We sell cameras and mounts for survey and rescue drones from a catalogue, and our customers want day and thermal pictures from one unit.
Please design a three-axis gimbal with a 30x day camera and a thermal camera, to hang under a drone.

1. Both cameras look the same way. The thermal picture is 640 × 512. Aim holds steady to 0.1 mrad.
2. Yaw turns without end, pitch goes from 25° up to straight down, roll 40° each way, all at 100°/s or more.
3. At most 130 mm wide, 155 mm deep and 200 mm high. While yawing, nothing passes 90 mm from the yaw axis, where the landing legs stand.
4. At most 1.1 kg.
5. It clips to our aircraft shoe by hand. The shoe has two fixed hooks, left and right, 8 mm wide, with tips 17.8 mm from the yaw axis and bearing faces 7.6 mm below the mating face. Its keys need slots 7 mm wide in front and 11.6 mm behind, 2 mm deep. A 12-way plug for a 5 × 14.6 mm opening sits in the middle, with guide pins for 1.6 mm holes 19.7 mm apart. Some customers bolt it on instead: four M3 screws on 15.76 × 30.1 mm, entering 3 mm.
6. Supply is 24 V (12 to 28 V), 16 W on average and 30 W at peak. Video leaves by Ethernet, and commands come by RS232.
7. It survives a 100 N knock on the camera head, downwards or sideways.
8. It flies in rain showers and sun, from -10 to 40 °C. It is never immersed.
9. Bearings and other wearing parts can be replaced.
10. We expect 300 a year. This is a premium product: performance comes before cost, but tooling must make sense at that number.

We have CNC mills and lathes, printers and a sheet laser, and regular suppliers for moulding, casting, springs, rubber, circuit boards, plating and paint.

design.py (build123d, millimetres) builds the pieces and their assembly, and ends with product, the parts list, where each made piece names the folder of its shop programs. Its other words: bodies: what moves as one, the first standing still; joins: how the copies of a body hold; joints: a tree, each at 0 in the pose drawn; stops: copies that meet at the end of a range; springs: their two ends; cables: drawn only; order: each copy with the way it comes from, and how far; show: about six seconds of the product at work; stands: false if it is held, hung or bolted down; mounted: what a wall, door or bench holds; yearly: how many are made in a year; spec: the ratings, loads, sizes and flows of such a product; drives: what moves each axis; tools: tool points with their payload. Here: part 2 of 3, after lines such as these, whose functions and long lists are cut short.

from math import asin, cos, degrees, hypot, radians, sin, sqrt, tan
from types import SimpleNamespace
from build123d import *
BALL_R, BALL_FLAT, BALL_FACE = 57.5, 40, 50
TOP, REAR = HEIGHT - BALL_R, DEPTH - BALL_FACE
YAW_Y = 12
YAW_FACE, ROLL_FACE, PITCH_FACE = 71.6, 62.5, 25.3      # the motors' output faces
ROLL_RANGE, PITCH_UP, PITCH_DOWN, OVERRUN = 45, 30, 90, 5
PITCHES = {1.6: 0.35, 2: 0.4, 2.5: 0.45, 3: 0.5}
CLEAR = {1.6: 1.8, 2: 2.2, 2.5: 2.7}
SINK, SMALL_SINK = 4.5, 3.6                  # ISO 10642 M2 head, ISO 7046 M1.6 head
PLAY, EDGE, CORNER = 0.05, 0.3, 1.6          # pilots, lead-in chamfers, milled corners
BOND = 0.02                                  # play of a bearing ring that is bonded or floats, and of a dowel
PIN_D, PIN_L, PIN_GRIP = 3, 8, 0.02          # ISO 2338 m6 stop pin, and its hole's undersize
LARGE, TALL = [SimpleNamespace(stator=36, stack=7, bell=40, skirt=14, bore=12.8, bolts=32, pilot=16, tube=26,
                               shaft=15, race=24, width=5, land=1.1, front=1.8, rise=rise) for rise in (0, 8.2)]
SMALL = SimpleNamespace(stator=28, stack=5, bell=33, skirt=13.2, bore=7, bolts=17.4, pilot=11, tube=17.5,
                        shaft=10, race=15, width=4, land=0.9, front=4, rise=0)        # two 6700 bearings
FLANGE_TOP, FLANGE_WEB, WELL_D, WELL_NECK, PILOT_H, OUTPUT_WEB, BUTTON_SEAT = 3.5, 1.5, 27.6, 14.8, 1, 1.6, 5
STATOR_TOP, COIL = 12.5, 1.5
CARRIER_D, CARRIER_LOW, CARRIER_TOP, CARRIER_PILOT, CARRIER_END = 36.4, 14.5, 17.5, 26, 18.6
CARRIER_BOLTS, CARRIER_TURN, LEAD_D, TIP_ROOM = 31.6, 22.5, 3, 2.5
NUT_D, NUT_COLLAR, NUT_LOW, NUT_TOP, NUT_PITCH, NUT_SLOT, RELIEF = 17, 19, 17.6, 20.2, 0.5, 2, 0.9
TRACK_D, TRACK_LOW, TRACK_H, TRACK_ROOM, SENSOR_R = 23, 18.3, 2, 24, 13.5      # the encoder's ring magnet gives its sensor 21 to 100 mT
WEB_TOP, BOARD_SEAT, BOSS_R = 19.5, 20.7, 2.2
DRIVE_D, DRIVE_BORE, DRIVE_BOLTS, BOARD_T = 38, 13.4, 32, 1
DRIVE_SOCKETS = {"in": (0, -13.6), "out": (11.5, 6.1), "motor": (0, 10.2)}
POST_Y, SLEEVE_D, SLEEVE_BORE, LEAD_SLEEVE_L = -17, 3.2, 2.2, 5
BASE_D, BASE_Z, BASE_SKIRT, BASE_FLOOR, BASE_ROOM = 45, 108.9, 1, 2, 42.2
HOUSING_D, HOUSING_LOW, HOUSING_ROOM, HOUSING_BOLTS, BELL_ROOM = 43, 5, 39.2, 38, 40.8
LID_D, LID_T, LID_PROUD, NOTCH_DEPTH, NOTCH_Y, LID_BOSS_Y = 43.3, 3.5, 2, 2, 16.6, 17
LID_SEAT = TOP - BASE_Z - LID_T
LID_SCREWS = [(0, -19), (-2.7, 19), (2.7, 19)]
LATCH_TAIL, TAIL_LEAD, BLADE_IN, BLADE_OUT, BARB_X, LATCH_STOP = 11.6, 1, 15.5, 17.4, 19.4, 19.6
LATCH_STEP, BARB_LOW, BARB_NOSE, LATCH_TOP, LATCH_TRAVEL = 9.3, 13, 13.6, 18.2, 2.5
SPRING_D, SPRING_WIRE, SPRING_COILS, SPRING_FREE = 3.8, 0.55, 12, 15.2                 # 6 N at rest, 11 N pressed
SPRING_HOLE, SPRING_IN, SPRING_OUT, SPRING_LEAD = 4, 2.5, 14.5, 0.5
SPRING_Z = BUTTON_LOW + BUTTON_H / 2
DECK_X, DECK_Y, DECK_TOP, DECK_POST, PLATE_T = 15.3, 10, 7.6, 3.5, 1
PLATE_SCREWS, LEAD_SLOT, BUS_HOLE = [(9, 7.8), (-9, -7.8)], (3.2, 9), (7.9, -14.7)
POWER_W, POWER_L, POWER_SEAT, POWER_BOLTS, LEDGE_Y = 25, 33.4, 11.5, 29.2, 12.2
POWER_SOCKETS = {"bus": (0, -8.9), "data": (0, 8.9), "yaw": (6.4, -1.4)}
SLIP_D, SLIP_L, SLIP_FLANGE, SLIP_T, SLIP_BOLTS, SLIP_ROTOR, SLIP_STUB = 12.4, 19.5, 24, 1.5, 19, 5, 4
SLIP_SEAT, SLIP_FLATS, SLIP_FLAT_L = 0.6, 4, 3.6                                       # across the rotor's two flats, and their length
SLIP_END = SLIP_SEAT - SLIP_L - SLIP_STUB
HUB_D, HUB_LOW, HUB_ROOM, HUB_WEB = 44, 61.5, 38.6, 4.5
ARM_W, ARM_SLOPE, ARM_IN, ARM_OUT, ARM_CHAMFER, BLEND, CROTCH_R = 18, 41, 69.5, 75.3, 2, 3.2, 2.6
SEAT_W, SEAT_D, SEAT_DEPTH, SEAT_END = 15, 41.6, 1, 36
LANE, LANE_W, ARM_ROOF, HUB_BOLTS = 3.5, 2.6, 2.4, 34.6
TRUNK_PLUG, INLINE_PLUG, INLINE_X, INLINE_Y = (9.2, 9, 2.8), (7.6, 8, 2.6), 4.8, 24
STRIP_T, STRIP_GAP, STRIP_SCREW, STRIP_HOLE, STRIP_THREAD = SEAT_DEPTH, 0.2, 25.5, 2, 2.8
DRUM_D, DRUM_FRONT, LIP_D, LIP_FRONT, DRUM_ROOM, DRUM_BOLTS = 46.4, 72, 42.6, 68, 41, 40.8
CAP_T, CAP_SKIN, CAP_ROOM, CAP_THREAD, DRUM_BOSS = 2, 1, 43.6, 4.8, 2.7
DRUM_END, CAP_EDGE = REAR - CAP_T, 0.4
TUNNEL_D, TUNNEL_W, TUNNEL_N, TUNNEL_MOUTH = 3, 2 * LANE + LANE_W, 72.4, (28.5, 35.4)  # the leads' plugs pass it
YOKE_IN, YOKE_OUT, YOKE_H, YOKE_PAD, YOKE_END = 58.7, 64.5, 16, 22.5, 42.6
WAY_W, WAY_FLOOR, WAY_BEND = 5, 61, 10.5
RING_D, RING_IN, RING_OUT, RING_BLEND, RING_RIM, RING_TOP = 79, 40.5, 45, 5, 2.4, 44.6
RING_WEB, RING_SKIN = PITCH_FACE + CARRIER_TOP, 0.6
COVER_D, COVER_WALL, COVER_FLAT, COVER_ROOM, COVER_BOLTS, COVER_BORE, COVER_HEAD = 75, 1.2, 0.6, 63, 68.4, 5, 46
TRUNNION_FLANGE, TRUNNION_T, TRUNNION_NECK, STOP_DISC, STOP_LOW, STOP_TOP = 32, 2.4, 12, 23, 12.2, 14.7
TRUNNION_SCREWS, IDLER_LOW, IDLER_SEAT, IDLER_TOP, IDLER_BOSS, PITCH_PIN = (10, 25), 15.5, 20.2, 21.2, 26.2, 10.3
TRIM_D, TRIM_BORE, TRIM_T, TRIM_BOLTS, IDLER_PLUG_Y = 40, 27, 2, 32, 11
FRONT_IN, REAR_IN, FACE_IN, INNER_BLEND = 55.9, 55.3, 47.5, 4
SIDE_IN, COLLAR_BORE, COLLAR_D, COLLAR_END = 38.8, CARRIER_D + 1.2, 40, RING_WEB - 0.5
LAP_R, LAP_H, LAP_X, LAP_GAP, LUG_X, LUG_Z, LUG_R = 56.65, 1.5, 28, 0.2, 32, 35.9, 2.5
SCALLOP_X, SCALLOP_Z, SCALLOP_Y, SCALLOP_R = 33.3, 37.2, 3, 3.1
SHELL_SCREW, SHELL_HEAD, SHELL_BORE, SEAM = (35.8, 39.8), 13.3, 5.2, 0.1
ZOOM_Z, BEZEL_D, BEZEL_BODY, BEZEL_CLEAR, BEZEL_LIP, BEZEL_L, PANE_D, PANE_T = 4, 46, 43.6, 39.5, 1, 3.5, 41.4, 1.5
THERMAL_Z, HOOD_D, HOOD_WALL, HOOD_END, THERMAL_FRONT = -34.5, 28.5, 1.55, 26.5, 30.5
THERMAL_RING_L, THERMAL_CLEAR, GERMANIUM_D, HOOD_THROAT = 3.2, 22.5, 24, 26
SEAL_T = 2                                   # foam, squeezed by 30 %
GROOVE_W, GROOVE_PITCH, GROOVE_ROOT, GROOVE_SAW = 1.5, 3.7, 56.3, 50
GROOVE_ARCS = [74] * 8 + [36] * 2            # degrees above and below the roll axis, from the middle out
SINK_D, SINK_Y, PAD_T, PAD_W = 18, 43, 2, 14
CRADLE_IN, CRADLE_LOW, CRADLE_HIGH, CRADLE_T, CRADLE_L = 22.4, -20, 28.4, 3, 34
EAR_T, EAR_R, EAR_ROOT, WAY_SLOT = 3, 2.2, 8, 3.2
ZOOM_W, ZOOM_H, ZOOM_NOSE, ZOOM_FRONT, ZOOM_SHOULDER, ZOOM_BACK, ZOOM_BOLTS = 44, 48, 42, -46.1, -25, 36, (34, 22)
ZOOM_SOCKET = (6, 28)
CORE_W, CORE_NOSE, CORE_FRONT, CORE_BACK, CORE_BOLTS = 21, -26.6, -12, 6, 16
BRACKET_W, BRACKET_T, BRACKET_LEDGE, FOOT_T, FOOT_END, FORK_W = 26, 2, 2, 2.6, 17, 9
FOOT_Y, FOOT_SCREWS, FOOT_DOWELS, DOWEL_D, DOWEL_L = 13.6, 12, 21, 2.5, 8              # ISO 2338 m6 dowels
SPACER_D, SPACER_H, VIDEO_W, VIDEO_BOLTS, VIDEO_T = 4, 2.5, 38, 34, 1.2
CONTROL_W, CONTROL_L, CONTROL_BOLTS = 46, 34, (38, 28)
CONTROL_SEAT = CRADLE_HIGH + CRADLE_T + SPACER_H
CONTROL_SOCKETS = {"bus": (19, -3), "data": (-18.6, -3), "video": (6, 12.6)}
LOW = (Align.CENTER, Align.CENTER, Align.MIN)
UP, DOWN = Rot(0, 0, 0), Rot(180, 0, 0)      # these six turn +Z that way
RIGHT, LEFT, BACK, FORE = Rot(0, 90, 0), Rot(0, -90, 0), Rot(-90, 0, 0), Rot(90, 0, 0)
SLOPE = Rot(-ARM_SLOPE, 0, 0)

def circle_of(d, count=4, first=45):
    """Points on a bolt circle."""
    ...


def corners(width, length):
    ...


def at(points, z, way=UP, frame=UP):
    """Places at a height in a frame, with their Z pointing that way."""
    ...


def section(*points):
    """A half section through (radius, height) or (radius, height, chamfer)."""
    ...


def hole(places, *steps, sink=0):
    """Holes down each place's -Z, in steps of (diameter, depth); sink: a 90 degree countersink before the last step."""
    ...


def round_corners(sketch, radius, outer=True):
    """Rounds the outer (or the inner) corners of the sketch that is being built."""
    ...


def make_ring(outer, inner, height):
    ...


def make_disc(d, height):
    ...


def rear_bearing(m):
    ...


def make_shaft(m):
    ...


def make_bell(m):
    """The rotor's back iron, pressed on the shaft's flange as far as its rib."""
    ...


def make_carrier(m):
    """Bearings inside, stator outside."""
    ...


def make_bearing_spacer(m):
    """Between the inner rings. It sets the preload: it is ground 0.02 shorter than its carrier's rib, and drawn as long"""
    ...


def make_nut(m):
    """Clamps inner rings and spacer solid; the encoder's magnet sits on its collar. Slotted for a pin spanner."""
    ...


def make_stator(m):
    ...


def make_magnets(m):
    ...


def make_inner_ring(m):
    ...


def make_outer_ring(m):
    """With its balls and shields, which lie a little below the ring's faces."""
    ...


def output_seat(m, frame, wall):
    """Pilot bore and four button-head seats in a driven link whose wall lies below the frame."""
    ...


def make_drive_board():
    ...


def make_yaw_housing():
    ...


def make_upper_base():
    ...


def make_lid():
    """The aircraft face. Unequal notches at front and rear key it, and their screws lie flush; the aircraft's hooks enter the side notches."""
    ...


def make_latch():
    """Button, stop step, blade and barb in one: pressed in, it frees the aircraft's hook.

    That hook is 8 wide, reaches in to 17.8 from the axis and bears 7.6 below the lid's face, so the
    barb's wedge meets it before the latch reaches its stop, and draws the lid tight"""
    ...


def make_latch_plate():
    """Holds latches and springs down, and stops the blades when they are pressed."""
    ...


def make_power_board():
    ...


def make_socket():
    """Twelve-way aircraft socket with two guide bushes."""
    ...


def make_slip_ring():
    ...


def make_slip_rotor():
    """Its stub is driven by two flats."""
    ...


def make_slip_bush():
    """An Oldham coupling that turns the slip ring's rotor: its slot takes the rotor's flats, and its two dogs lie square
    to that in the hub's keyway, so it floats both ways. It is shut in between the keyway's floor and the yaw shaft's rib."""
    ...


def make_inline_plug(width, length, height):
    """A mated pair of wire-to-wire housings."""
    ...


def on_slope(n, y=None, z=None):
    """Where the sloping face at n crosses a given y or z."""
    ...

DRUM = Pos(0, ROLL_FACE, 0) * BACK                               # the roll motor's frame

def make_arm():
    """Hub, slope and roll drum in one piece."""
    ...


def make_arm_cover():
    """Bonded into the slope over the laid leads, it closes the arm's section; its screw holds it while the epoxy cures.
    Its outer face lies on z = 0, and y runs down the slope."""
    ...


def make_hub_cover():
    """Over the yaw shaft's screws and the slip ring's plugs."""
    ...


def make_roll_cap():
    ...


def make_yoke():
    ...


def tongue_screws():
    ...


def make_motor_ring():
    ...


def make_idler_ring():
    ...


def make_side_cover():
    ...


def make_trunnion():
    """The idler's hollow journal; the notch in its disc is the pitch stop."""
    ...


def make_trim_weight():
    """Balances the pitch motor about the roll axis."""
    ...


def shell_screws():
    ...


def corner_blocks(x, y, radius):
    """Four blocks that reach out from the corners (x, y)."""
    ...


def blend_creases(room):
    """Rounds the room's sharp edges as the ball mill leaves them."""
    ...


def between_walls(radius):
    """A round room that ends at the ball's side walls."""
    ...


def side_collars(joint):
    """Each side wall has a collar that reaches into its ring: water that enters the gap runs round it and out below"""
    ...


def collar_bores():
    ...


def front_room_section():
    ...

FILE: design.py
def front_room():
    with BuildPart() as room:
        revolve(front_room_section(), Axis.Z)
        Box(2 * SIDE_IN, 3 * BALL_R, 3 * BALL_R, mode=Mode.INTERSECT)
        with BuildPart(mode=Mode.SUBTRACT) as hood:
            with Locations((0, THERMAL_Z, HOOD_END)):
                Cylinder(HOOD_D / 2 + HOOD_WALL, BALL_R, align=LOW)
            fillet(hood.edges().filter_by(GeomType.CIRCLE).sort_by(Axis.Z)[0], 1)
        extrude(corner_blocks(LUG_X, LUG_Z, LUG_R), BALL_R, both=True, mode=Mode.SUBTRACT)
        blend_creases(room)
    return room.part


def make_front_shell():
    with BuildPart() as shell:
        Sphere(BALL_R)
        Box(2 * BALL_FLAT, 3 * BALL_R, BALL_FACE, align=LOW, mode=Mode.INTERSECT)
        add(front_room(), mode=Mode.SUBTRACT)
        add(side_collars(0))
        collar_bores()
        with BuildSketch():                                                   # the lap's lip
            Circle(LAP_R)
            Circle(FRONT_IN + PLAY, mode=Mode.SUBTRACT)
            Rectangle(2 * LAP_X, 3 * BALL_R, mode=Mode.INTERSECT)
        extrude(amount=-LAP_H)
        extrude(Pos(0, 0, SCALLOP_Y) * corner_blocks(SCALLOP_X, SCALLOP_Z, SCALLOP_R), BALL_R, mode=Mode.SUBTRACT)
        hole(at(shell_screws(), SCALLOP_Y), (2, SCALLOP_Y))
        hole(at([(0, ZOOM_Z)], BALL_FACE), (BEZEL_D, BEZEL_LIP), (BEZEL_BODY, 8))
        hole(at([(0, THERMAL_Z)], BALL_R), (HOOD_D, BALL_R - THERMAL_FRONT + THERMAL_RING_L), (HOOD_THROAT, BALL_R - HOOD_END + 4))
    return shell.part


def rear_room_section():
    """With a boss in the middle that takes the video module's heat."""
    with BuildSketch(Plane.XZ) as sketch:
        Circle(REAR_IN)
        with Locations((0, -LAP_H)):
            Rectangle(BALL_R, 2 * BALL_R, align=(Align.MIN, Align.MIN), mode=Mode.INTERSECT)
        with Locations((0, SINK_Y)):
            RectangleRounded(SINK_D, BALL_R, 1, align=(Align.CENTER, Align.MIN), mode=Mode.SUBTRACT)
        fillet(sketch.vertices().sort_by(Axis.Y)[-1], INNER_BLEND)
    return sketch.sketch


def grooves():
    """Each cooling groove: the x of its middle, the radius of its floor, its half angle."""
    return [(side * (k + 0.5) * GROOVE_PITCH, sqrt(GROOVE_ROOT**2 - ((k + 0.5) * GROOVE_PITCH - GROOVE_W / 2) ** 2), arc)
            for side in (-1, 1) for k, arc in enumerate(GROOVE_ARCS)]


def screw_pockets():
    with BuildSketch() as pockets:                                            # open at their rims, to leave no feather edge
        for x, y in shell_screws():
            SlotCenterPoint((1.1 * x, 1.1 * y), (x, y), SHELL_BORE)
    return pockets.sketch


def rear_room():
    with BuildPart() as room:
        revolve(rear_room_section(), Axis.Z)
        Box(2 * SIDE_IN, 3 * BALL_R, 3 * BALL_R, mode=Mode.INTERSECT)
        extrude(corner_blocks(LUG_X, LUG_Z, LUG_R), BALL_R, both=True, mode=Mode.SUBTRACT)
        blend_creases(room)
    return room.part


def make_rear_shell():
    with BuildPart() as shell:
        Sphere(BALL_R)
        with Locations((0, 0, SEAM)):                                         # sealant fills this gap, so the screws always clamp the cradle's ears
            Box(2 * BALL_FLAT, 3 * BALL_R, 2 * BALL_R, align=LOW, mode=Mode.INTERSECT)
        add(rear_room(), mode=Mode.SUBTRACT)
        add(side_collars(SEAM))
        collar_bores()
        extrude(between_walls(LAP_R + PLAY), LAP_H + LAP_GAP, mode=Mode.SUBTRACT)      # the lap
        extrude(between_walls(FRONT_IN), EAR_T, mode=Mode.SUBTRACT)
        extrude(Pos(0, 0, SHELL_HEAD) * screw_pockets(), BALL_R, mode=Mode.SUBTRACT)
        hole(at(shell_screws(), SHELL_HEAD), (CLEAR[2], SHELL_HEAD))
        for x, floor, arc in grooves():
            with BuildSketch(Plane.YZ.offset(x)):
                with BuildLine(mode=Mode.PRIVATE) as path:
                    CenterArc((0, 0), floor + GROOVE_SAW / 2, 90 - arc, 2 * arc)
                SlotArc(path.edge(), GROOVE_SAW)
            extrude(amount=GROOVE_W / 2, both=True, mode=Mode.SUBTRACT)
    return shell.part


def bezel_section():
    flange, body, seat = (BEZEL_D - PLAY) / 2, (BEZEL_BODY - PLAY) / 2, PANE_D / 2 + 0.1
    return section((BEZEL_CLEAR / 2, 0, 0.6), (flange, 0, 0.2), (flange, -BEZEL_LIP), (body, -BEZEL_LIP), (body, -BEZEL_L, EDGE),
                   (seat, -BEZEL_L), (seat, -BEZEL_LIP), (BEZEL_CLEAR / 2, -BEZEL_LIP))


def make_bezel():
    with BuildPart() as bezel:
        revolve(bezel_section(), Axis.Z)
    return bezel.part


def thermal_ring_section():
    outer, seat = (HOOD_D - PLAY) / 2, GERMANIUM_D / 2 + 0.1
    return section((THERMAL_CLEAR / 2, 0, 0.6), (outer, 0, 0.6), (outer, -THERMAL_RING_L, EDGE), (seat, -THERMAL_RING_L, EDGE),
                   (seat, -BEZEL_LIP), (THERMAL_CLEAR / 2, -BEZEL_LIP))


def make_thermal_ring():
    with BuildPart() as ring:
        revolve(thermal_ring_section(), Axis.Z)
    return ring.part


def make_lens(d, edge, crown):
    """A plano-convex lens on z = 0."""
    with BuildPart() as lens:
        with BuildSketch(Plane.XZ):
            with BuildLine():
                Polyline((0, edge + crown), (0, 0), (d / 2, 0), (d / 2, edge))
                TangentArc((0, edge + crown), (d / 2, edge), tangent=(1, 0))
            make_face()
        revolve(axis=Axis.Z)
    return lens.part


def make_cradle():
    """A short box round the zoom block. The shell screws clamp its four ears."""
    low, high = CRADLE_LOW - CRADLE_T, CRADLE_HIGH + CRADLE_T
    with BuildPart() as cradle:
        with BuildSketch(Plane.XZ):
            with Locations((0, (low + high) / 2)):
                RectangleRounded(2 * PITCH_FACE, high - low, 1.5)
        extrude(amount=CRADLE_L / 2, both=True)
        with BuildSketch(Plane.XZ) as ears:
            with Locations((0, (low + high) / 2)):
                RectangleRounded(2 * PITCH_FACE, high - low, 1.5)
            for x, z in shell_screws():
                root = Vector((PITCH_FACE - EAR_ROOT / 2) * x / abs(x), high - EAR_ROOT / 2 if z > 0 else low + EAR_ROOT / 2)
                way = Vector(x, z) - root
                with Locations(Location((root + Vector(x, z)) / 2, (0, 0, 1), Vector(1, 0).get_signed_angle(way, Vector(0, 0, 1)))):
                    SlotCenterToCenter(way.length, 2 * EAR_R)
            round_corners(ears, BLEND, outer=False)
        extrude(amount=-EAR_T)
        with BuildSketch(Plane.XZ):
            with Locations((0, (low + high) / 2)):
                RectangleRounded(2 * CRADLE_IN, CRADLE_HIGH - CRADLE_LOW, BLEND)
        extrude(amount=CRADLE_L, both=True, mode=Mode.SUBTRACT)
        hole(at(shell_screws(), 0, UP, FORE), (CLEAR[2], EAR_T))
        with BuildSketch(Plane.YZ):                                           # cable ways in both cheeks
            with Locations((0, 10)):
                Rectangle(WAY_SLOT, 12)
            with Locations((0, 18)):
                RectangleRounded(20, 12, 2.6)
        extrude(amount=PITCH_FACE, both=True, mode=Mode.SUBTRACT)
        output_seat(SMALL, Pos(PITCH_FACE, 0, 0) * RIGHT, PITCH_FACE - CRADLE_IN)
        hole(at([(0, 0)], PITCH_FACE, UP, LEFT), (SMALL.pilot, CRADLE_T))
        hole(at(circle_of(SMALL.bolts), PITCH_FACE, UP, LEFT), (BUTTON_SEAT, CRADLE_T))      # for the driver
        hole(at(corners(*TRUNNION_SCREWS), PITCH_FACE, UP, LEFT), (2, CRADLE_T))
        with BuildSketch(Plane.XY.offset(CRADLE_HIGH)):
            RectangleRounded(28, 24, 3.2)
        extrude(amount=CRADLE_T, mode=Mode.SUBTRACT)
        with BuildSketch(Plane.XY.offset(low)):
            with Locations((0, -2)):
                RectangleRounded(24, 20, 3.2)
        extrude(amount=CRADLE_T, mode=Mode.SUBTRACT)
        hole(at(corners(*CONTROL_BOLTS), high), (2, CRADLE_T))
        hole(at(corners(*ZOOM_BOLTS), CRADLE_LOW), (CLEAR[2], CRADLE_T))
        hole(at(on_foot(FOOT_SCREWS), CRADLE_LOW), (2, CRADLE_T))
        hole(at(on_foot(FOOT_DOWELS), CRADLE_LOW), (DOWEL_D - PIN_GRIP, CRADLE_T))
    return cradle.part


def on_foot(pitch):
    return [(side * pitch / 2, FOOT_Y) for side in (-1, 1)]


def make_bracket():
    """Two dowels through the cradle's floor line it up with the zoom block to 0.1 degree, and its ledge squares the core.
    What is left is stored as a pixel offset when the cameras are calibrated."""
    top, low, back = CRADLE_LOW - CRADLE_T, THERMAL_Z - CORE_W / 2, CORE_BACK + BRACKET_T
    with BuildPart() as bracket:
        with BuildSketch(Plane.YZ):
            Polygon((CORE_BACK, low), (back, low), (back, top - FOOT_T), (FOOT_END, top - FOOT_T), (FOOT_END, top), (CORE_BACK - BRACKET_LEDGE, top),
                    (CORE_BACK - BRACKET_LEDGE, low + CORE_W), (CORE_BACK, low + CORE_W), align=None)
        extrude(amount=BRACKET_W / 2, both=True)
        hole(at(on_foot(FOOT_SCREWS), top), (CLEAR[2], FOOT_T))
        hole(at(on_foot(FOOT_DOWELS), top), (DOWEL_D + BOND, FOOT_T))
        hole(at(core_screws(), -CORE_BACK, UP, FORE), (CLEAR[1.6], BRACKET_T))
        with BuildSketch(Plane.XZ.offset(-back)):                             # a fork, so that the core goes on with its cable plugged
            SlotCenterPoint((0, low), (0, THERMAL_Z), FORK_W)
        extrude(amount=BRACKET_T, mode=Mode.SUBTRACT)
    return bracket.part


def core_screws():
    return [(x, THERMAL_Z - 1.2 + z) for x, z in corners(CORE_BOLTS, CORE_BOLTS - 3)]


def video_screws():
    return [(x, ZOOM_Z + z) for x, z in corners(VIDEO_BOLTS, VIDEO_BOLTS)]


def spacer_section():
    return section((CLEAR[2] / 2, 0), (SPACER_D / 2, 0), (SPACER_D / 2, SPACER_H), (CLEAR[2] / 2, SPACER_H))


def make_spacer():
    with BuildPart() as spacer:
        revolve(spacer_section(), Axis.Z)
    return spacer.part


def make_control_board():
    with BuildPart() as board:
        with BuildSketch():
            RectangleRounded(CONTROL_W, CONTROL_L, 2)
        extrude(amount=BOARD_T)
        hole(at(corners(*CONTROL_BOLTS), BOARD_T), (CLEAR[2], BOARD_T))
    return board.part


def make_heat_pad():
    with BuildPart() as pad:
        with BuildSketch():
            RectangleRounded(PAD_W, PAD_W, 2)
        extrude(amount=PAD_T)
    return pad.part


ZOOM_SEAL, THERMAL_SEAL = (PANE_D - 0.4, 37), (GERMANIUM_D - 0.4, 19)


def make_zoom_seal():
    return make_ring(*ZOOM_SEAL, SEAL_T)


def make_thermal_seal():
    return make_ring(*THERMAL_SEAL, SEAL_T)


# ---- Bought units
def make_zoom_block():
    """A 4.5 to 135 zoom lens with its 1/2.8 inch sensor board, as sold without a case for small pods"""
    with BuildPart() as block:
        with BuildSketch(Plane.XZ.offset(-ZOOM_BACK)) as body:
            with Locations((0, CRADLE_LOW + ZOOM_H / 2)):
                Rectangle(ZOOM_W, ZOOM_H)
            chamfer(body.vertices(), 2.4)
        extrude(amount=ZOOM_BACK - ZOOM_SHOULDER)
        with Locations(Pos(0, ZOOM_SHOULDER, ZOOM_Z) * FORE):
            Cylinder(ZOOM_NOSE / 2, ZOOM_SHOULDER - ZOOM_FRONT, align=LOW)
        with Locations((*ZOOM_SOCKET, CRADLE_LOW - 1)):
            Box(12, 4, 2)
        hole([Pos(0, ZOOM_FRONT, ZOOM_Z) * FORE], (36, 4), (21, 4.8), (13, 5.6), (7, 8))
        hole(at(corners(*ZOOM_BOLTS), CRADLE_LOW, DOWN), (2, 4))
        hole(at(on_foot(FOOT_DOWELS), CRADLE_LOW, DOWN), (DOWEL_D + BOND, 3))
        hole(at(video_screws(), -ZOOM_BACK, DOWN, FORE), (2, 5))
    return block.part


def make_thermal_camera():
    with BuildPart() as camera:
        with BuildSketch(Plane.XZ.offset(-CORE_BACK)):
            with Locations((0, THERMAL_Z)):
                RectangleRounded(CORE_W, CORE_W, 1.5)
        extrude(amount=CORE_BACK - CORE_FRONT)
        barrel = Pos(0, 0, THERMAL_Z) * FORE * section((0, -CORE_FRONT), (9, -CORE_FRONT), (9, 19), (11.7, 19, 0.6), (11.7, -CORE_NOSE), (0, -CORE_NOSE))
        revolve(barrel, Axis((0, 0, THERMAL_Z), (0, 1, 0)))
        hole([Pos(0, CORE_NOSE, THERMAL_Z) * FORE], (18, 2), (13, 3), (7, 4))
        hole(at(core_screws(), -CORE_BACK, DOWN, FORE), (1.6, 3))
    return camera.part


def make_video_module():
    """Board, processor, memory and sockets."""
    with BuildPart() as module:
        with BuildSketch():
            RectangleRounded(VIDEO_W, VIDEO_W, 2)
        extrude(amount=VIDEO_T)
        with Locations((0, ZOOM_Z, VIDEO_T)):
            Box(PAD_W + 1, PAD_W + 1, 1.7, align=LOW)
        with Locations((-12.5, 2, VIDEO_T), (12.5, 2, VIDEO_T)):
            Box(7.5, 13, 1, align=LOW)
        with Locations((6, 16.5, VIDEO_T), (-7, 16.5, VIDEO_T), (0, -16.5, VIDEO_T)):
            Box(10, 4, 2, align=LOW)
        hole(at(corners(VIDEO_BOLTS, VIDEO_BOLTS), VIDEO_T), (CLEAR[2], VIDEO_T))
    return module.part


def make_screw(kind, d, length):
    """Origin in the face that bears on the work (a countersunk head's top)."""
    head, high, key = {("cap", 2): (3.8, 2, 1.5), ("cap", 1.6): (3, 1.6, 1.5), ("sunk", 1.6): (3, 0, 0), ("pan", 2): (4, 1.6, 0),
                       ("button", 2.5): (4.7, 1.4, 1.5), ("sunk", 2): (4.48, 0, 1.3)}[kind, d]
    crown = {"cap": 0.2, "pan": 0.5, "button": 1}.get(kind)
    cone = [(d / 2, (d - head) / 2), (head / 2, 0)] if key else [(d / 2, (d - SMALL_SINK) / 2), (head / 2, (head - SMALL_SINK) / 2), (head / 2, 0)]
    top = [(d / 2, 0), (head / 2, 0), (head / 2, high, crown)] if high else cone
    with BuildPart() as screw:
        revolve(section((0, -length), (d / 2, -length, 0.2), *top, (0, high)), Axis.Z)
        with BuildSketch(Plane.XY.offset(high)):
            if key:
                RegularPolygon(key / 2, 6, major_radius=False)
            else:
                Rectangle(d, 0.4)
                Rectangle(0.4, d)
        extrude(amount=-0.8, mode=Mode.SUBTRACT)
    return screw.part


# ---- Frames in the product
BALL = Pos(0, 0, BALL_R)
YAW = BALL * Pos(0, YAW_Y, YAW_FACE)
BASE = BALL * Pos(0, YAW_Y, BASE_Z)
ROLL = BALL * DRUM
PITCH = BALL * Pos(PITCH_FACE, 0, 0) * RIGHT
IDLER = BALL * Pos(-PITCH_FACE, 0, 0) * LEFT
MOTORS = [YAW, ROLL, PITCH * Rot(0, 0, 180)]
HOUSING = YAW * Pos(0, 0, TALL.rise)
BOARDS = [HOUSING, *MOTORS[1:]]              # the motors' nuts, encoders and boards count from here
WEB_TOPS = [WEB_TOP, WEB_TOP, RING_TOP - PITCH_FACE]
SIDES = [BALL * RIGHT, BALL * LEFT]
LATCHES = [BASE, BASE * Rot(0, 0, 180)]
ZOOM, THERMAL = BALL * Pos(0, 0, ZOOM_Z) * FORE, BALL * Pos(0, 0, THERMAL_Z) * FORE
VIDEO = BALL * Pos(0, ZOOM_BACK + SPACER_H, ZOOM_Z) * BACK
HUB_PLUGS = [BALL * Pos(x, INLINE_Y, YAW_FACE - HUB_WEB) * DOWN for x in (INLINE_X, -INLINE_X)]
STRIP = BALL * SLOPE * Pos(0, 0, ARM_IN)
HUB_COVER = BALL * Pos(0, YAW_Y, HUB_LOW)

if __name__ == "__main__":
    bell, nut, stator, magnets = make_bell(LARGE), make_nut(LARGE), make_stator(LARGE), make_magnets(LARGE)
    inner_6802, outer_6802, inner_6700, outer_6700 = make_inner_ring(LARGE), make_outer_ring(LARGE), make_inner_ring(SMALL), make_outer_ring(SMALL)
    track, drive_board, latch = make_ring(TRACK_D, NUT_D, TRACK_H), make_drive_board(), make_latch()
    spring, side_cover, spacer = make_ring(SPRING_D, SPRING_D - 2 * SPRING_WIRE, SPRING_OUT - SPRING_IN), make_side_cover(), make_spacer()
    lead_sleeve, inline_plug, dowel = make_ring(SLEEVE_D, SLEEVE_BORE, LEAD_SLEEVE_L), make_inline_plug(*INLINE_PLUG), make_disc(DOWEL_D, DOWEL_L)
    button_5, sunk_3 = make_screw("button", 2.5, 5), make_screw("sunk", 1.6, 3)
    cap_4, cap_5, cap_6, cap_16 = (make_screw("cap", 2, length) for length in (4, 5, 6, 16))
    sunk_4, sunk_5, sunk_6 = (make_screw("sunk", 2, length) for length in (4, 5, 6))
    pan_4, pan_8, core_screw = make_screw("pan", 2, 4), make_screw("pan", 2, 8), make_screw("cap", 1.6, 4)
    large_bearings = [place * Pos(0, 0, z) for place, m in zip(MOTORS, (TALL, LARGE)) for z in (m.front, rear_bearing(m))]
    small_bearings = [MOTORS[2] * Pos(0, 0, z) for z in (SMALL.front, rear_bearing(SMALL))] + [IDLER * Pos(0, 0, IDLER_LOW)]
    assembly = Compound(children=[
        BASE * Pos(0, 0, LID_SEAT) * make_lid(),  # Lid-1
        BASE * make_upper_base(),  # Upper base-1
        HOUSING * make_yaw_housing(),  # Yaw housing-1
        *[place * latch for place in LATCHES],  # Latch
        *[place * Pos(SPRING_IN, 0, SPRING_Z) * RIGHT * spring for place in LATCHES],  # Latch spring
        BASE * Pos(0, 0, DECK_TOP) * make_latch_plate(),  # Latch plate-1
        BASE * Pos(0, 0, POWER_SEAT) * make_power_board(),  # Power board-1
        BASE * Pos(0, 0, POWER_SEAT + BOARD_T) * make_socket(),  # Aircraft socket-1
        BASE * Pos(0, 0, SLIP_SEAT) * make_slip_ring(),  # Slip ring-1
        BASE * Pos(0, 0, SLIP_END) * make_slip_rotor(),  # Slip ring rotor-1
        YAW * make_slip_bush(),  # Slip ring bush-1
        HUB_PLUGS[0] * make_inline_plug(*TRUNK_PLUG),  # Trunk plug-1
        *[place * inline_plug for place in (HUB_PLUGS[1], IDLER * Pos(0, IDLER_PLUG_Y, IDLER_TOP))],  # In-line plug
        YAW * make_shaft(TALL),  # Yaw shaft-1
        ROLL * make_shaft(LARGE),  # Roll shaft-1
        *[place * bell for place in MOTORS[:2]],  # Rotor bell
        YAW * make_carrier(TALL),  # Yaw carrier-1
        ROLL * make_carrier(LARGE),  # Roll carrier-1
        *[place * nut for place in BOARDS[:2]],  # Preload nut
        YAW * make_bearing_spacer(TALL),  # Yaw spacer-1
        ROLL * make_bearing_spacer(LARGE),  # Roll spacer-1
        *[place * stator for place in MOTORS[:2]],  # Stator
        *[place * magnets for place in MOTORS[:2]],  # Rotor magnets
        MOTORS[2] * make_shaft(SMALL),  # Pitch shaft-1
        MOTORS[2] * make_bell(SMALL),  # Pitch bell-1
        MOTORS[2] * make_carrier(SMALL),  # Pitch carrier-1
        MOTORS[2] * make_nut(SMALL),  # Pitch nut-1
        MOTORS[2] * make_bearing_spacer(SMALL),  # Pitch spacer-1
        MOTORS[2] * make_stator(SMALL),  # Pitch stator-1
        MOTORS[2] * make_magnets(SMALL),  # Pitch magnets-1
        *[place * inner_6802 for place in large_bearings],  # 6802 inner ring
        *[place * outer_6802 for place in large_bearings],  # 6802 outer ring
        *[place * inner_6700 for place in small_bearings],  # 6700 inner ring
        *[place * outer_6700 for place in small_bearings],  # 6700 outer ring
        *[place * Pos(0, 0, TRACK_LOW) * track for place in BOARDS],  # Encoder magnet
        *[place * Pos(0, 0, BOARD_SEAT) * drive_board for place in BOARDS],  # Drive board
        *[place * Pos(0, CARRIER_BOLTS / 2, CARRIER_LOW) * lead_sleeve for place in BOARDS],  # Lead sleeve
        BALL * make_arm(),  # Arm-1
        STRIP * make_arm_cover(),  # Arm cover-1
        HUB_COVER * make_hub_cover(),  # Hub cover-1
        BALL * Pos(0, DRUM_END, 0) * BACK * make_roll_cap(),  # Roll cap-1
        BALL * make_yoke(),  # Yoke-1
        PITCH * make_motor_ring(),  # Motor ring-1
        IDLER * make_idler_ring(),  # Idler ring-1
        IDLER * Pos(0, -PITCH_PIN, IDLER_TOP - PIN_L) * make_disc(PIN_D, PIN_L),  # Pitch stop pin-1
        IDLER * Pos(0, 0, IDLER_LOW + SMALL.width) * make_ring(SMALL.race - 0.2, SMALL.race - 2.6, IDLER_SEAT - IDLER_LOW - SMALL.width),  # Wave washer-1
        SIDES[1] * Pos(0, 0, RING_TOP) * make_trim_weight(),  # Trim weight-1
        *[side * Pos(0, 0, RING_TOP) * side_cover for side in SIDES],  # Side cover
        IDLER * make_trunnion(),  # Trunnion-1
        BALL * make_cradle(),  # Cradle-1
        BALL * FORE * make_front_shell(),  # Front shell-1
        BALL * BACK * make_rear_shell(),  # Rear shell-1
        ZOOM * Pos(0, 0, BALL_FACE) * make_bezel(),  # Zoom bezel-1
        ZOOM * Pos(0, 0, BALL_FACE - BEZEL_LIP - PANE_T) * make_disc(PANE_D, PANE_T),  # Zoom window-1
        ZOOM * Pos(0, 0, BALL_FACE - BEZEL_LIP - PANE_T - SEAL_T) * make_zoom_seal(),  # Zoom seal-1
        BALL * make_zoom_block(),  # Zoom block-1
        ZOOM * Pos(0, 0, -ZOOM_FRONT - 4) * make_lens(35.9, 1, 2.6),  # Zoom front lens-1
        THERMAL * Pos(0, 0, THERMAL_FRONT) * make_thermal_ring(),  # Thermal ring-1
        THERMAL * Pos(0, 0, THERMAL_FRONT - BEZEL_LIP - PANE_T) * make_disc(GERMANIUM_D, PANE_T),  # Thermal window-1
        THERMAL * Pos(0, 0, THERMAL_FRONT - BEZEL_LIP - PANE_T - SEAL_T) * make_thermal_seal(),  # Thermal seal-1
        BALL * make_thermal_camera(),  # Thermal camera-1
        THERMAL * Pos(0, 0, -CORE_NOSE - 2) * make_lens(17.9, 0.6, 1.2),  # Thermal front lens-1
        BALL * make_bracket(),  # Thermal bracket-1
        *[place * dowel for place in at(on_foot(FOOT_DOWELS), CRADLE_LOW - (CRADLE_T + DOWEL_L) / 2, UP, BALL)],  # Camera dowel
        BALL * Pos(0, 0, CONTROL_SEAT) * make_control_board(),  # Control board-1
        VIDEO * make_video_module(),  # Video module-1
        BALL * Pos(0, SINK_Y, 0) * FORE * make_heat_pad(),  # Heat pad-1
        *[place * spacer for place in at(corners(*CONTROL_BOLTS), CONTROL_SEAT - SPACER_H, UP, BALL)],  # Board spacer
        *[place * spacer for place in at(corners(VIDEO_BOLTS, VIDEO_BOLTS), -SPACER_H, UP, VIDEO)],  # Board spacer
        *[place * sunk_5 for place in at(LID_SCREWS, TOP - BASE_Z - NOTCH_DEPTH, UP, BASE)],  # Lid screw
        *[place * cap_6 for place in at(circle_of(HOUSING_BOLTS), BASE_FLOOR, UP, BASE)],  # Base screw
        *[place * pan_4 for place in at(PLATE_SCREWS, DECK_TOP + PLATE_T, UP, BASE)],  # Plate screw
        *[place * cap_5 for place in at(circle_of(SLIP_BOLTS, 2, 90), SLIP_SEAT - SLIP_T, DOWN, BASE)],  # Slip ring screw
        *[place * cap_4 for frame in BOARDS for place in at(circle_of(DRIVE_BOLTS, 2, 0), BOARD_SEAT + BOARD_T, UP, frame)],  # Board screw
        *[place * cap_4 for place in at(circle_of(POWER_BOLTS, 2, 90), POWER_SEAT + BOARD_T, UP, BASE)],  # Board screw
        *[place * sunk_5 for frame, z in zip(BOARDS, WEB_TOPS) for place in at(circle_of(CARRIER_BOLTS, 4, CARRIER_TURN), z, UP, frame)],  # Carrier screw
        *[place * button_5 for frame, m in zip(MOTORS, (LARGE, LARGE, SMALL)) for place in at(circle_of(m.bolts), -OUTPUT_WEB, DOWN, frame)],  # Shaft screw
        *[place * sunk_3 for place in at(circle_of(HUB_BOLTS, 2, 0), 0, DOWN, HUB_COVER) + at([(0, STRIP_SCREW)], 0, DOWN, STRIP)],  # Arm cover screw
        *[place * sunk_6 for place in at(circle_of(DRUM_BOLTS), REAR, UP, BALL * BACK)],  # Cap screw
        *[place * sunk_4 for side in SIDES for place in at(tongue_screws(), RING_TOP, UP, side)],  # Tongue screw
        *[place * sunk_5 for side in SIDES for place in at(circle_of(COVER_BOLTS), COVER_HEAD, UP, side)],  # Side cover screw
        *[place * cap_5 for place in at(circle_of(TRIM_BOLTS, 2, 0), RING_TOP + TRIM_T, UP, SIDES[1])],  # Trim screw
        *[place * cap_5 for place in at(corners(*TRUNNION_SCREWS), TRUNNION_T, UP, IDLER)],  # Trunnion screw
        *[place * cap_6 for place in at(corners(*ZOOM_BOLTS), CRADLE_LOW - CRADLE_T, DOWN, BALL)],  # Zoom screw
        *[place * cap_5 for place in at(on_foot(FOOT_SCREWS), CRADLE_LOW - CRADLE_T - FOOT_T, DOWN, BALL)],  # Bracket screw
        *[place * core_screw for place in at(core_screws(), -CORE_BACK - BRACKET_T, DOWN, BALL * FORE)],  # Core screw
        *[place * cap_6 for place in at(corners(*CONTROL_BOLTS), CONTROL_SEAT + BOARD_T, UP, BALL)],  # Control screw
        *[place * pan_8 for place in at(corners(VIDEO_BOLTS, VIDEO_BOLTS), VIDEO_T, UP, VIDEO)],  # Video screw
        *[place * cap_16 for place in at(shell_screws(), SHELL_HEAD, UP, BALL * BACK)],  # Shell screw
    ])


# ---- Cables
def cable(d, finish, *run):
    """A cable through corners (body, frame, x, y, z), each bent round a little more than three diameters."""
    points = [(frame * Pos(x, y, z)).position for _, frame, x, y, z in run]
    ways = [(b - a).normalized() for a, b in zip(points, points[1:])]
    through = [[run[0][0], points[0], ways[0]]]
    for (body, *_), point, before, after in zip(run[1:], points[1:], ways, ways[1:]):
        reach = 3.2 * d * tan(radians(before.get_angle(after)) / 2)
        through += [[body, point - before * reach, before], [body, point + after * reach, after]]
    through.append([run[-1][0], points[-1], ways[-1]])
    through = [p for p, last in zip(through, [None] + through) if last is None or (p[1] - last[1]).length > 0.3]
    return {"d": d, "finish": finish, "through": [[body, [round(v, 2) for v in p], [round(v, 3) for v in way]] for body, p, way in through]}


TRUNK_D, BUS_D, DATA_D, LEAD_WIRE, FLEX_T = 2.1, 1.7, 1.5, 0.7, 0.6      # six and four wires of AWG 28; three pairs of AWG 32
PLUG = BOARD_SEAT + BOARD_T + 1                      # height of a wire at a drive board's socket
OVER_PARTS = REAR - CAP_SKIN - ROLL_FACE - 1.1       # and where it crosses that board
UNDER_POWER, IN_HUB, OVER_CONTROL = POWER_SEAT - 1, YAW_FACE - HUB_WEB - TRUNK_PLUG[2] / 2, CONTROL_SEAT + BOARD_T + 1

IN_LANE, OVER_IDLER = (ARM_IN + SEAT_DEPTH + ARM_OUT - ARM_ROOF) / 2, IDLER_TOP + INLINE_PLUG[2] / 2
WAY_R, TONGUE_X, CHEEK_X = (YOKE_IN + WAY_FLOOR) / 2, (RING_IN + RING_WEB) / 2, CRADLE_IN + 0.8


def into_the_hub(x, plug):
    """The leads of the slip ring's rotor, as far as their plug."""
    return [("arm", BALL, x / 3, YAW_Y, BASE_Z + SLIP_END), ("arm", BALL, x / 3, YAW_Y, IN_HUB), ("arm", BALL, x, INLINE_Y - plug[1] / 2, IN_HUB)]


def down_the_arm(x, plug):
    """From that plug through lane and tunnel to the back of the roll board."""
    return [("arm", BALL, x, INLINE_Y + plug[1] / 2, IN_HUB), ("arm", BALL, x, *on_slope(IN_LANE, z=IN_HUB)),
            *[("arm", BALL * SLOPE, x * inward, s, n) for inward, s, n in zip((1, 0.9), TUNNEL_MOUTH, (IN_LANE, TUNNEL_N))],
            ("arm", BALL, 0.9 * x, *on_slope(TUNNEL_N, y=ROLL_FACE + OVER_PARTS))]


def along_the_yoke(side):
    """Out of the roll shaft and round the yoke's inner face to a tongue."""
    bends = [(side * WAY_R * sin(radians(a)) / cos(radians(4)), WAY_R * cos(radians(a)) / cos(radians(4))) for a in (13, 21, 29, 37)]
    return [("yoke", BALL, side * 1.2, WAY_R, 0), *[("yoke", BALL, x, y, 0) for x, y in bends],
            ("yoke", BALL, side * TONGUE_X, sqrt(WAY_R**2 - TONGUE_X**2) + 0.4, 0), ("yoke", BALL, side * TONGUE_X, 28.5, 0)]


def up_the_cheek(side, socket):
    """Out of a pitch bore, up the cradle's cheek and over its edge to the control board."""
    x, y = CONTROL_SOCKETS[socket]
    return [("ball", BALL, side * CHEEK_X, 0, -2.2), ("ball", BALL, side * CHEEK_X, 0, 17.5), ("ball", BALL, side * (PITCH_FACE + 1.4), y / 2, 23),
            ("ball", BALL, side * (PITCH_FACE + 1.4), y, OVER_CONTROL), ("ball", BALL, x + side * 1.5, y, OVER_CONTROL)]


def motor_leads(body, frame, board):
    """The three phases, from the coils through their sleeve to the drive board."""
    y = CARRIER_BOLTS / 2 - 0.1
    return [cable(LEAD_WIRE, f"{colour} plastic", (body, frame, k * LEAD_WIRE, y, STATOR_TOP + COIL), (body, board, k * LEAD_WIRE, y, PLUG),
                  (body, board, k * 1.2, DRIVE_SOCKETS["motor"][1] + 1, PLUG)) for k, colour in zip((-1, 0, 1), ("red", "yellow", "black"))]


def copies(name, *numbers):
    return [f"{name}-{n}" for n in numbers]


def run_of(name, first, last):
    return copies(name, *range(first, last + 1))


def put(names, way, travel=30):
    return {"put": [names] if isinstance(names, str) else names, "from": list(way), "travel": travel}


def back(way):
    return [-v for v in way]


X, Y, Z = (1, 0, 0), (0, 1, 0), (0, 0, 1)
BELOW_SLOPE = (0, -sin(radians(ARM_SLOPE)), -cos(radians(ARM_SLOPE)))


def motor_parts(n):
    """The copies that make motor n: 1 yaw, 2 roll, 3 pitch."""
    axis = ("Yaw", "Roll", "Pitch")[n - 1]
    large = ("Rotor bell", "Preload nut", "Stator", "Rotor magnets")
    small = ("Pitch bell", "Pitch nut", "Pitch stator", "Pitch magnets")
    names = [f"{axis} {name}-1" for name in ("shaft", "carrier", "spacer")]
    names += [f"{name}-{n}" for name in large] if n < 3 else [f"{name}-1" for name in small]
    size, first = ("6802", 2 * n - 1) if n < 3 else ("6700", 1)
    return SimpleNamespace(**dict(zip(("shaft", "carrier", "spacer", "bell", "nut", "stator", "magnets"), names)),
                           inner=run_of(f"{size} inner ring", first, first + 1), outer=run_of(f"{size} outer ring", first, first + 1),
                           track=f"Encoder magnet-{n}", sleeve=f"Lead sleeve-{n}", board=f"Drive board-{n}", board_screws=run_of("Board screw", 2 * n - 1, 2 * n),
                           carrier_screws=run_of("Carrier screw", 4 * n - 3, 4 * n), shaft_screws=run_of("Shaft screw", 4 * n - 3, 4 * n))


def turning(m):
    return [m.shaft, m.bell, m.nut, m.spacer, m.magnets, m.track, *m.inner, *m.shaft_screws]


def standing(m):
    return [m.carrier, m.stator, m.sleeve, m.board, *m.outer, *m.board_screws, *m.carrier_screws]


def motor_joins(m):
    """No bearing ring is bonded: with the nut off, the rotor pulls out and the bearings can be changed."""
    return [[m.stator, m.carrier, "glue"], [m.magnets, m.bell, "glue"], [m.track, m.nut, "glue"], [m.bell, m.shaft, "press"],
            *[[ring, m.carrier, "press"] for ring in m.outer], [m.sleeve, m.carrier, "press"]]


def motor_steps(name, m, way):
    return {"group": name, "steps": [
        {"put": [m.carrier]}, put([m.inner[0], m.outer[0]], back(way), 8), put([m.stator, m.magnets], back(way), 12),
        {"group": f"{name}'s rotor", "steps": [{"put": [m.shaft]}, put(m.bell, way)]}, put(f"@{name}'s rotor", back(way)),
        put(m.spacer, way, 24), put([m.inner[1], m.outer[1]], way, 8), put(m.nut, way, 6), put(m.track, way, 6), put(m.sleeve, way, 8)]}


def latch_steps(n, inward):
    """The latch drops into its channel and slides out through its window; then the spring goes in behind it from above."""
    return [{"put": [f"Latch-{n}"], "path": [[8 * v for v in inward], [0, 0, 20]]}, put(f"Latch spring-{n}", Z, 20)]


def made(name, material="aluminium 6061-T6", finish="#232527 anodised", **more):
    return {name: {"folder": name.lower().replace(" ", "_"), "material": material, "finish": finish, **more}}


def bought(name, what, material, finish, grams, **more):
    return {name: {"bought": what, "material": material, "finish": finish, "grams": grams, **more}}


def threads(d, places, depth):
    return [{"male": False, "d": d, "pitch": PITCHES[d], "from": list(p.position), "to": list((p * Pos(0, 0, -depth)).position)} for p in places]


def nut_thread(m, male):
    return [{"male": male, "d": m.shaft, "pitch": NUT_PITCH, "from": [0, 0, NUT_LOW + m.rise], "to": [0, 0, NUT_TOP + m.rise]}]


def point(frame, x=0, y=0, z=0):
    return [round(v, 2) for v in (frame * Pos(x, y, z)).position]


yaw, roll, pitch = (motor_parts(n) for n in (1, 2, 3))
WHITE, STAINLESS, STRONG, FREE_CUTTING = "#ece8e2 paint", "stainless steel 303", "aluminium 7075-T6", "free-cutting steel 11SMnPb30"
LARGE_MOTOR = "frameless brushless gimbal motor 36 x 7, 12N14P, 24 V, 0.09 N m, 1.2 A peak"
SMALL_MOTOR = "frameless brushless gimbal motor 28 x 5, 12N14P, 24 V, 0.05 N m, 1 A peak"
SLIP_RING = "capsule slip ring 12.4 mm, 12 ways of 2 A, for 100 Mbit Ethernet, with two flats on its rotor"
ZOOM_BLOCK = "30x zoom lens and sensor module without a case, 1080p60, 9 V 3.5 W"
THERMAL_CORE = "uncooled thermal camera core 640 x 512 with 18 mm lens, 5 V 1 W"
# Every screw and nut is set with medium thread locker, which the joins leave out
SCREWS = {"Lid screw": "ISO10642 M2x5", "Base screw": "ISO4762 M2x6", "Plate screw": "ISO7045 M2x4", "Slip ring screw": "ISO4762 M2x5",
          "Board screw": "ISO4762 M2x4", "Carrier screw": "ISO10642 M2x5", "Shaft screw": "ISO7380 M2.5x5",
          "Cap screw": "ISO10642 M2x6", "Tongue screw": "ISO10642 M2x4", "Side cover screw": "ISO10642 M2x5", "Trim screw": "ISO4762 M2x5",
          "Trunnion screw": "ISO4762 M2x5", "Zoom screw": "ISO4762 M2x6", "Bracket screw": "ISO4762 M2x5", "Core screw": "ISO4762 M1.6x4",
          "Control screw": "ISO4762 M2x6", "Video screw": "ISO7045 M2x8", "Shell screw": "ISO4762 M2x16"}

product = {
    "name": "Three-axis day and thermal camera gimbal",
    "yearly": 300,
    "pieces": {
        **made("Lid"), **made("Upper base"), **made("Yaw housing"), **made("Latch", STRONG),
        **made("Latch spring", "stainless steel 304", "stainless steel"), **made("Latch plate", "stainless steel 304", "stainless steel"),
        **made("Slip ring bush", "acetal (POM)", "black plastic"),
        **made("Yaw shaft", STRONG, threads=nut_thread(TALL, True)),
        **made("Roll shaft", STRONG, threads=nut_thread(LARGE, True)),
        **made("Pitch shaft", STRONG, threads=nut_thread(SMALL, True)),
        **made("Preload nut", STRONG, threads=nut_thread(LARGE, False)), **made("Pitch nut", STRONG, threads=nut_thread(SMALL, False)),
        **made("Rotor bell", FREE_CUTTING, "#34373b paint"), **made("Pitch bell", FREE_CUTTING, "#34373b paint"),
        **made("Yaw carrier"), **made("Roll carrier"), **made("Pitch carrier"),
        **made("Yaw spacer", STRONG, "aluminium"), **made("Roll spacer", STRONG, "aluminium"), **made("Pitch spacer", STRONG, "aluminium"),
        **made("Arm", STRONG), **made("Arm cover", "stainless steel 304", "stainless steel"), **made("Hub cover", "aluminium 5052-H32"), **made("Roll cap"),
        **made("Yoke", STRONG), **made("Motor ring"), **made("Idler ring"), **made("Side cover", finish=WHITE),
        **made("Trim weight", "brass C260", "brass"), **made("Trunnion", STAINLESS, "stainless steel"),
        **made("Cradle", finish="aluminium"), **made("Thermal bracket", finish="aluminium"), **made("Board spacer", finish="aluminium"),
        **made("Front shell", finish=WHITE), **made("Rear shell", finish=WHITE), **made("Zoom bezel"), **made("Thermal ring"),
        **made("Zoom seal", "foam", "black foam"), **made("Thermal seal", "foam", "black foam"),
        **made("Heat pad", "silicone", "blue rubber"),      # filled, heat-conducting silicone
        **made("Power board", "FR4", "green plastic"), **made("Drive board", "FR4", "green plastic"), **made("Control board", "FR4", "green plastic"),
        **bought("Stator", LARGE_MOTOR, "steel", "copper", 23), **bought("Rotor magnets", LARGE_MOTOR, "neodymium", "nickel", 6.1),
        **bought("Pitch stator", SMALL_MOTOR, "steel", "copper", 13), **bought("Pitch magnets", SMALL_MOTOR, "neodymium", "nickel", 5.2),
        **bought("6802 inner ring", "ball bearing 6802ZZ 15x24x5", "bearing steel", "steel", 2.2),
        **bought("6802 outer ring", "ball bearing 6802ZZ 15x24x5", "bearing steel", "steel", 4.8),
        **bought("6700 inner ring", "ball bearing 6700ZZ 10x15x4", "bearing steel", "steel", 0.7),
        **bought("6700 outer ring", "ball bearing 6700ZZ 10x15x4", "bearing steel", "steel", 1.2),
        **bought("Encoder magnet", "diametric ring magnet N42 23x17x2", "neodymium", "nickel", 2.8),
        **bought("Wave washer", "wave washer for a 15 mm bearing bore, 0.15 thick, 1.5 high when free", "spring steel", "steel", 0.1,
                 flexible=True),
        **bought("Lead sleeve", "silicone sleeving 2.2 x 0.5, 5 long", "silicone", "black rubber", 0.02),
        **bought("Slip ring", SLIP_RING, "plastic", "black plastic", 6), **bought("Slip ring rotor", SLIP_RING, "plastic", "brass", 2),
        **bought("Trunk plug", "6-way keyed wire-to-wire connector pair, 1.2 mm pitch, 2 A a way", "plastic", "white plastic", 0.3),
        **bought("In-line plug", "6-way keyed wire-to-wire connector pair, 1 mm pitch, 1 A a way", "plastic", "white plastic", 0.2),
        **bought("Aircraft socket", "12-way rectangular surface-mount socket, 2 mm pitch, 3 A a way", "plastic", "#2a2c2f plastic", 1.5),
        **bought("Zoom block", ZOOM_BLOCK, "plastic", "#26282b plastic", 146,
                 threads=threads(2, at(corners(*ZOOM_BOLTS), CRADLE_LOW, DOWN), 4) + threads(2, at(video_screws(), -ZOOM_BACK, DOWN, FORE), 5)),
        **bought("Zoom front lens", ZOOM_BLOCK, "glass", "#6f9096 glass", 12),
        **bought("Thermal camera", THERMAL_CORE, "aluminium", "#1c1c1e paint", 30,
                 threads=threads(1.6, at(core_screws(), -CORE_BACK, DOWN, FORE), 3)),
        **bought("Thermal front lens", THERMAL_CORE, "glass", "#f08a30 paint", 1.6),
        **bought("Zoom window", "coated glass window 41.4 x 1.5", "glass", "clear", 5),
        **bought("Thermal window", "coated germanium window 24 x 1.5", "glass", "#d8691f glass", 3.6),
        **bought("Video module", "H.265 video and tracking module 38 x 38, 9 V 3 W", "FR4", "#1d4a30 plastic", 9),
        "Pitch stop pin": {"bought": "ISO2338 3x8"}, "Camera dowel": {"bought": "ISO2338 2.5x8"},
        **bought("Arm cover screw", "countersunk screw ISO 7046 M1.6x3", "steel", "blackened steel", 0.05,
                 threads=[{"male": True, "d": 1.6, "pitch": PITCHES[1.6], "from": [0, 0, -1], "to": [0, 0, -3]}]),
        **{name: {"bought": size, "finish": "blackened steel"} for name, size in SCREWS.items()},
    },
    "bodies": {
        "base": ["Lid-1", "Upper base-1", "Yaw housing-1"],
        "right latch": ["Latch-1"],
        "left latch": ["Latch-2"],
        "arm": ["Arm-1", "Arm cover-1", "Hub cover-1", "Roll cap-1", "Slip ring rotor-1", "Slip ring bush-1", "Trunk plug-1", "In-line plug-1",
                *turning(yaw), *standing(roll), *run_of("Arm cover screw", 1, 3), *run_of("Cap screw", 1, 4)],
        "yoke": ["Yoke-1", "Motor ring-1", "Idler ring-1", "Pitch stop pin-1", "Wave washer-1", "6700 outer ring-3", "Trim weight-1", "In-line plug-2",
                 *turning(roll), *standing(pitch), *run_of("Side cover", 1, 2), *run_of("Tongue screw", 1, 8), *run_of("Side cover screw", 1, 8),
                 *run_of("Trim screw", 1, 2)],
        "ball": [*[f"{name}-1" for name in ("Cradle", "Trunnion", "Front shell", "Rear shell", "Zoom bezel", "Zoom window", "Zoom seal", "Zoom block",
                                            "Zoom front lens", "Thermal ring", "Thermal window", "Thermal seal", "Thermal camera", "Thermal bracket",
                                            "Thermal front lens", "Control board", "Video module", "Heat pad")],
                 "6700 inner ring-3", *turning(pitch), *run_of("Board spacer", 1, 8), *run_of("Bracket screw", 1, 2), *run_of("Camera dowel", 1, 2),
                 *[c for name in ("Trunnion", "Zoom", "Core", "Control", "Video", "Shell") for c in run_of(f"{name} screw", 1, 4)]],
    },
    "joins": [
        *motor_joins(yaw), *motor_joins(roll), *motor_joins(pitch),
        ["Aircraft socket-1", "Power board-1", "solder"],
        ["Arm cover-1", "Arm-1", "glue"],      # structural epoxy
        ["Trunk plug-1", "Arm-1", "glue"], ["In-line plug-1", "Arm-1", "glue"], ["In-line plug-2", "Idler ring-1", "glue"],      # double-sided tape
        *[[dowel, "Cradle-1", "press"] for dowel in run_of("Camera dowel", 1, 2)],
        ["Rear shell-1", "Front shell-1", "glue"],      # a bead of peelable silicone all round the seam; the screws hold the shells
        ["Pitch stop pin-1", "Idler ring-1", "press"], ["6700 inner ring-3", "Trunnion-1", "glue"],      # this bearing's outer ring floats
        ["Zoom bezel-1", "Front shell-1", "glue"], ["Zoom window-1", "Zoom bezel-1", "glue"],
        ["Thermal ring-1", "Front shell-1", "glue"], ["Thermal window-1", "Thermal ring-1", "glue"],
        ["Zoom front lens-1", "Zoom block-1", "glue"], ["Thermal front lens-1", "Thermal camera-1", "glue"],      # mounted as sold
        ["Heat pad-1", "Video module-1", "glue"],      # the pad is tacky and peels off
    ],
    "joints": [
        {"name": "yaw", "type": "hinge", "on": "base", "moves": "arm", "at": point(YAW, z=NUT_LOW / 2), "axis": Z},
        {"name": "roll", "type": "hinge", "on": "arm", "moves": "yoke", "at": point(ROLL, z=NUT_LOW / 2), "axis": Y, "range": [-ROLL_RANGE, ROLL_RANGE]},
        {"name": "pitch", "type": "hinge", "on": "yoke", "moves": "ball", "at": point(BALL), "axis": X, "range": [-PITCH_UP, PITCH_DOWN]},
        *[{"name": name, "type": "slide", "on": "base", "moves": name, "at": point(frame, LATCH_STOP, 0, SPRING_Z), "axis": way, "range": [0, LATCH_TRAVEL]}
          for name, frame, way in zip(("right latch", "left latch"), LATCHES, (back(X), X))],
    ],
    # Roll and pitch have the controller's ranges; their lug and pin stop them 5 degrees further out
    "stops": [{"joint": name, "at": end, "between": [latch, other]} for name, latch in (("right latch", "Latch-1"), ("left latch", "Latch-2"))
              for end, other in ((0, "Upper base-1"), (LATCH_TRAVEL, "Latch plate-1"))],
    "springs": [{"copy": f"Latch spring-{n}", "from": ["base", point(frame, SPRING_IN, 0, SPRING_Z)], "to": [body, point(frame, SPRING_OUT, 0, SPRING_Z)]}
                for n, frame, body in zip((1, 2), LATCHES, ("right latch", "left latch"))],
    "drives": [
        {"joint": "yaw", "by": [yaw.stator, yaw.magnets], "rated": 0.09, "peak": 0.25, "speed": 120, "brake": False},
        {"joint": "roll", "by": [roll.stator, roll.magnets], "rated": 0.09, "peak": 0.25, "speed": 120, "brake": False},
        {"joint": "pitch", "by": [pitch.stator, pitch.magnets], "rated": 0.05, "peak": 0.15, "speed": 120, "brake": False},
    ],
    "tools": [{"on": "Zoom block-1", "at": point(ZOOM, z=BALL_FACE), "payload_kg": 0}],      # the cameras are built in
    # Rails. VM: 12 to 28 V on two 3 A contacts a pole of the aircraft socket, through the power board's 4 A fuse and past its clamp diode (45 V).
    #   Behind it the converters and bridges bear 60 V, the capacitors 50. It gives 16 W on average.
    #   All three motors at peak torque and the cameras would take 3.8 A at 24 V, which socket, fuse and trunk bear;
    #   each drive board measures its current on a shunt, and the controller holds the sum to 30 W. At 12 V peak torque is half, still above rated.
    #   3.3 V, 0.15 A: a converter on each board, for its controller, sensor and line drivers.
    #   9 V, 1 A: the control board's converter, for the video module, which feeds both cameras.
    # Trunk (VM and ground on two wires and two contacts each, 4 A; CAN pair): power board to yaw board; power board, slip ring, trunk plug, roll board (2.6 A).
    # Bus (VM, ground, CAN pair; 2 A, behind the 2 A fuse of the drive board that it leaves): roll board to pitch board (1.4 A), and on to the control board.
    # Data (two Ethernet pairs, serial pair): power board, slip ring, in-line plugs in the hub and on the idler ring, control board,
    #   and on to the video module with the 9 V.
    # Each motor: three leads to the DRV8313 (2.5 A peak) of its own drive board, which also carries its MA710 encoder.
    # The gyro is on the control board. There is no brake, fan or stop button: firmware switches the bridges off.
    # Each harness is a sleeved bundle of fine wires, bedded in silicone in the arm's tunnel and along the yoke, and free to twist in the bores
    "cables": [
        *[cable(d, finish, ("base", BASE, 0, y / 4, SLIP_SEAT), ("base", BASE, 0, y / 4, UNDER_POWER), ("base", BASE, 0, y, UNDER_POWER))
          for d, finish, (_, y) in ((TRUNK_D, "red plastic", POWER_SOCKETS["bus"]), (DATA_D, "blue plastic", POWER_SOCKETS["data"]))],
        cable(TRUNK_D, "red plastic", ("base", BASE, *POWER_SOCKETS["yaw"], UNDER_POWER), ("base", BASE, *BUS_HOLE, UNDER_POWER),
              ("base", HOUSING, *BUS_HOLE, PLUG), ("base", HOUSING, *DRIVE_SOCKETS["in"], PLUG)),
        cable(TRUNK_D, "red plastic", *into_the_hub(LANE, TRUNK_PLUG)), cable(DATA_D, "blue plastic", *into_the_hub(-LANE, INLINE_PLUG)),
        cable(TRUNK_D, "red plastic", *down_the_arm(LANE, TRUNK_PLUG), ("arm", ROLL, 2, DRIVE_SOCKETS["in"][1], OVER_PARTS)),
        cable(BUS_D, "red plastic", ("arm", ROLL, *DRIVE_SOCKETS["out"], PLUG), ("arm", ROLL, 1.2, 0, PLUG), *along_the_yoke(1),
              ("yoke", PITCH, 0, 22.5, PLUG), ("yoke", PITCH, 0, -DRIVE_SOCKETS["in"][1], PLUG)),
        cable(BUS_D, "red plastic", ("yoke", MOTORS[2], *DRIVE_SOCKETS["out"], PLUG), ("yoke", PITCH, 0, 0, PLUG), *up_the_cheek(1, "bus")),
        cable(DATA_D, "blue plastic", *down_the_arm(-LANE, INLINE_PLUG), ("arm", ROLL, -8.5, -12, OVER_PARTS), ("arm", ROLL, -1.2, 0, OVER_PARTS),
              *along_the_yoke(-1), ("yoke", IDLER, 0, 22.5, OVER_IDLER), ("yoke", IDLER, 0, IDLER_PLUG_Y + INLINE_PLUG[1] / 2, OVER_IDLER)),
        cable(DATA_D, "blue plastic", ("yoke", IDLER, 0, IDLER_PLUG_Y - INLINE_PLUG[1] / 2, OVER_IDLER), ("yoke", IDLER, 0, 0, OVER_IDLER), *up_the_cheek(-1, "data")),
        cable(2, "grey plastic", ("ball", BALL, *CONTROL_SOCKETS["video"], OVER_CONTROL), ("ball", BALL, 0, 28, OVER_CONTROL),
              ("ball", BALL, 0, ZOOM_BACK + 4.8, ZOOM_Z + 25), ("ball", BALL, 0, ZOOM_BACK + 4.8, ZOOM_Z + 18.5)),
        cable(FLEX_T, "orange plastic", ("ball", BALL, ZOOM_SOCKET[0], ZOOM_SOCKET[1] + 2, CRADLE_LOW - 1),
              ("ball", BALL, 6, ZOOM_BACK + 4.8, CRADLE_LOW - 1), ("ball", BALL, 6, ZOOM_BACK + 4.8, ZOOM_Z - 18.5)),
        cable(FLEX_T, "orange plastic", ("ball", BALL, 0, CORE_BACK, THERMAL_Z), ("ball", BALL, 0, 20, THERMAL_Z),
              ("ball", BALL, -7, ZOOM_BACK + 4.8, CRADLE_LOW - 4), ("ball", BALL, -7, ZOOM_BACK + 4.8, ZOOM_Z - 18.5)),
        *[lead for body, frame, board in zip(("base", "arm", "yoke"), MOTORS, BOARDS) for lead in motor_leads(body, frame, board)],
    ],
    # The leads come made up and tested, and their plugs pass every slot, tunnel and bore on their way.
    #   The slip ring's leads and the yaw lead are plugged in before the power board is screwed down.
    #   The arm's two leads are laid before its cover is bonded, and meet the slip ring's under the hub cover.
    #   The yoke's leads go through the roll shaft and round the yoke before the roll cap goes on.
    #   The ball's two leads are plugged to the control board before the shells close, and hang out of the pitch bores.
    #   Yoke and ball leads meet last, under the side covers; unplugged there, the ball comes off.
    "order": [
        {"put": ["Yaw housing-1"]},
        motor_steps("yaw motor", yaw, Z), put("@yaw motor", back(Z)), put(yaw.carrier_screws, Z), put(yaw.board, Z), put(yaw.board_screws, Z),
        {"group": "head", "steps": [
            {"put": ["Upper base-1"]}, put(["Slip ring-1", "Slip ring rotor-1"], back(Z), 10), put(run_of("Slip ring screw", 1, 2), back(Z)),
            *latch_steps(1, back(X)), *latch_steps(2, X), put("Latch plate-1", Z), put(run_of("Plate screw", 1, 2), Z)]},
        put("@head", Z, 40), put(run_of("Base screw", 1, 4), Z),
        {"group": "power unit", "steps": [{"put": ["Power board-1"]}, put("Aircraft socket-1", Z, 10)]},
        put("@power unit", Z), put(run_of("Board screw", 7, 8), Z), put("Lid-1", Z), put(run_of("Lid screw", 1, 3), Z),
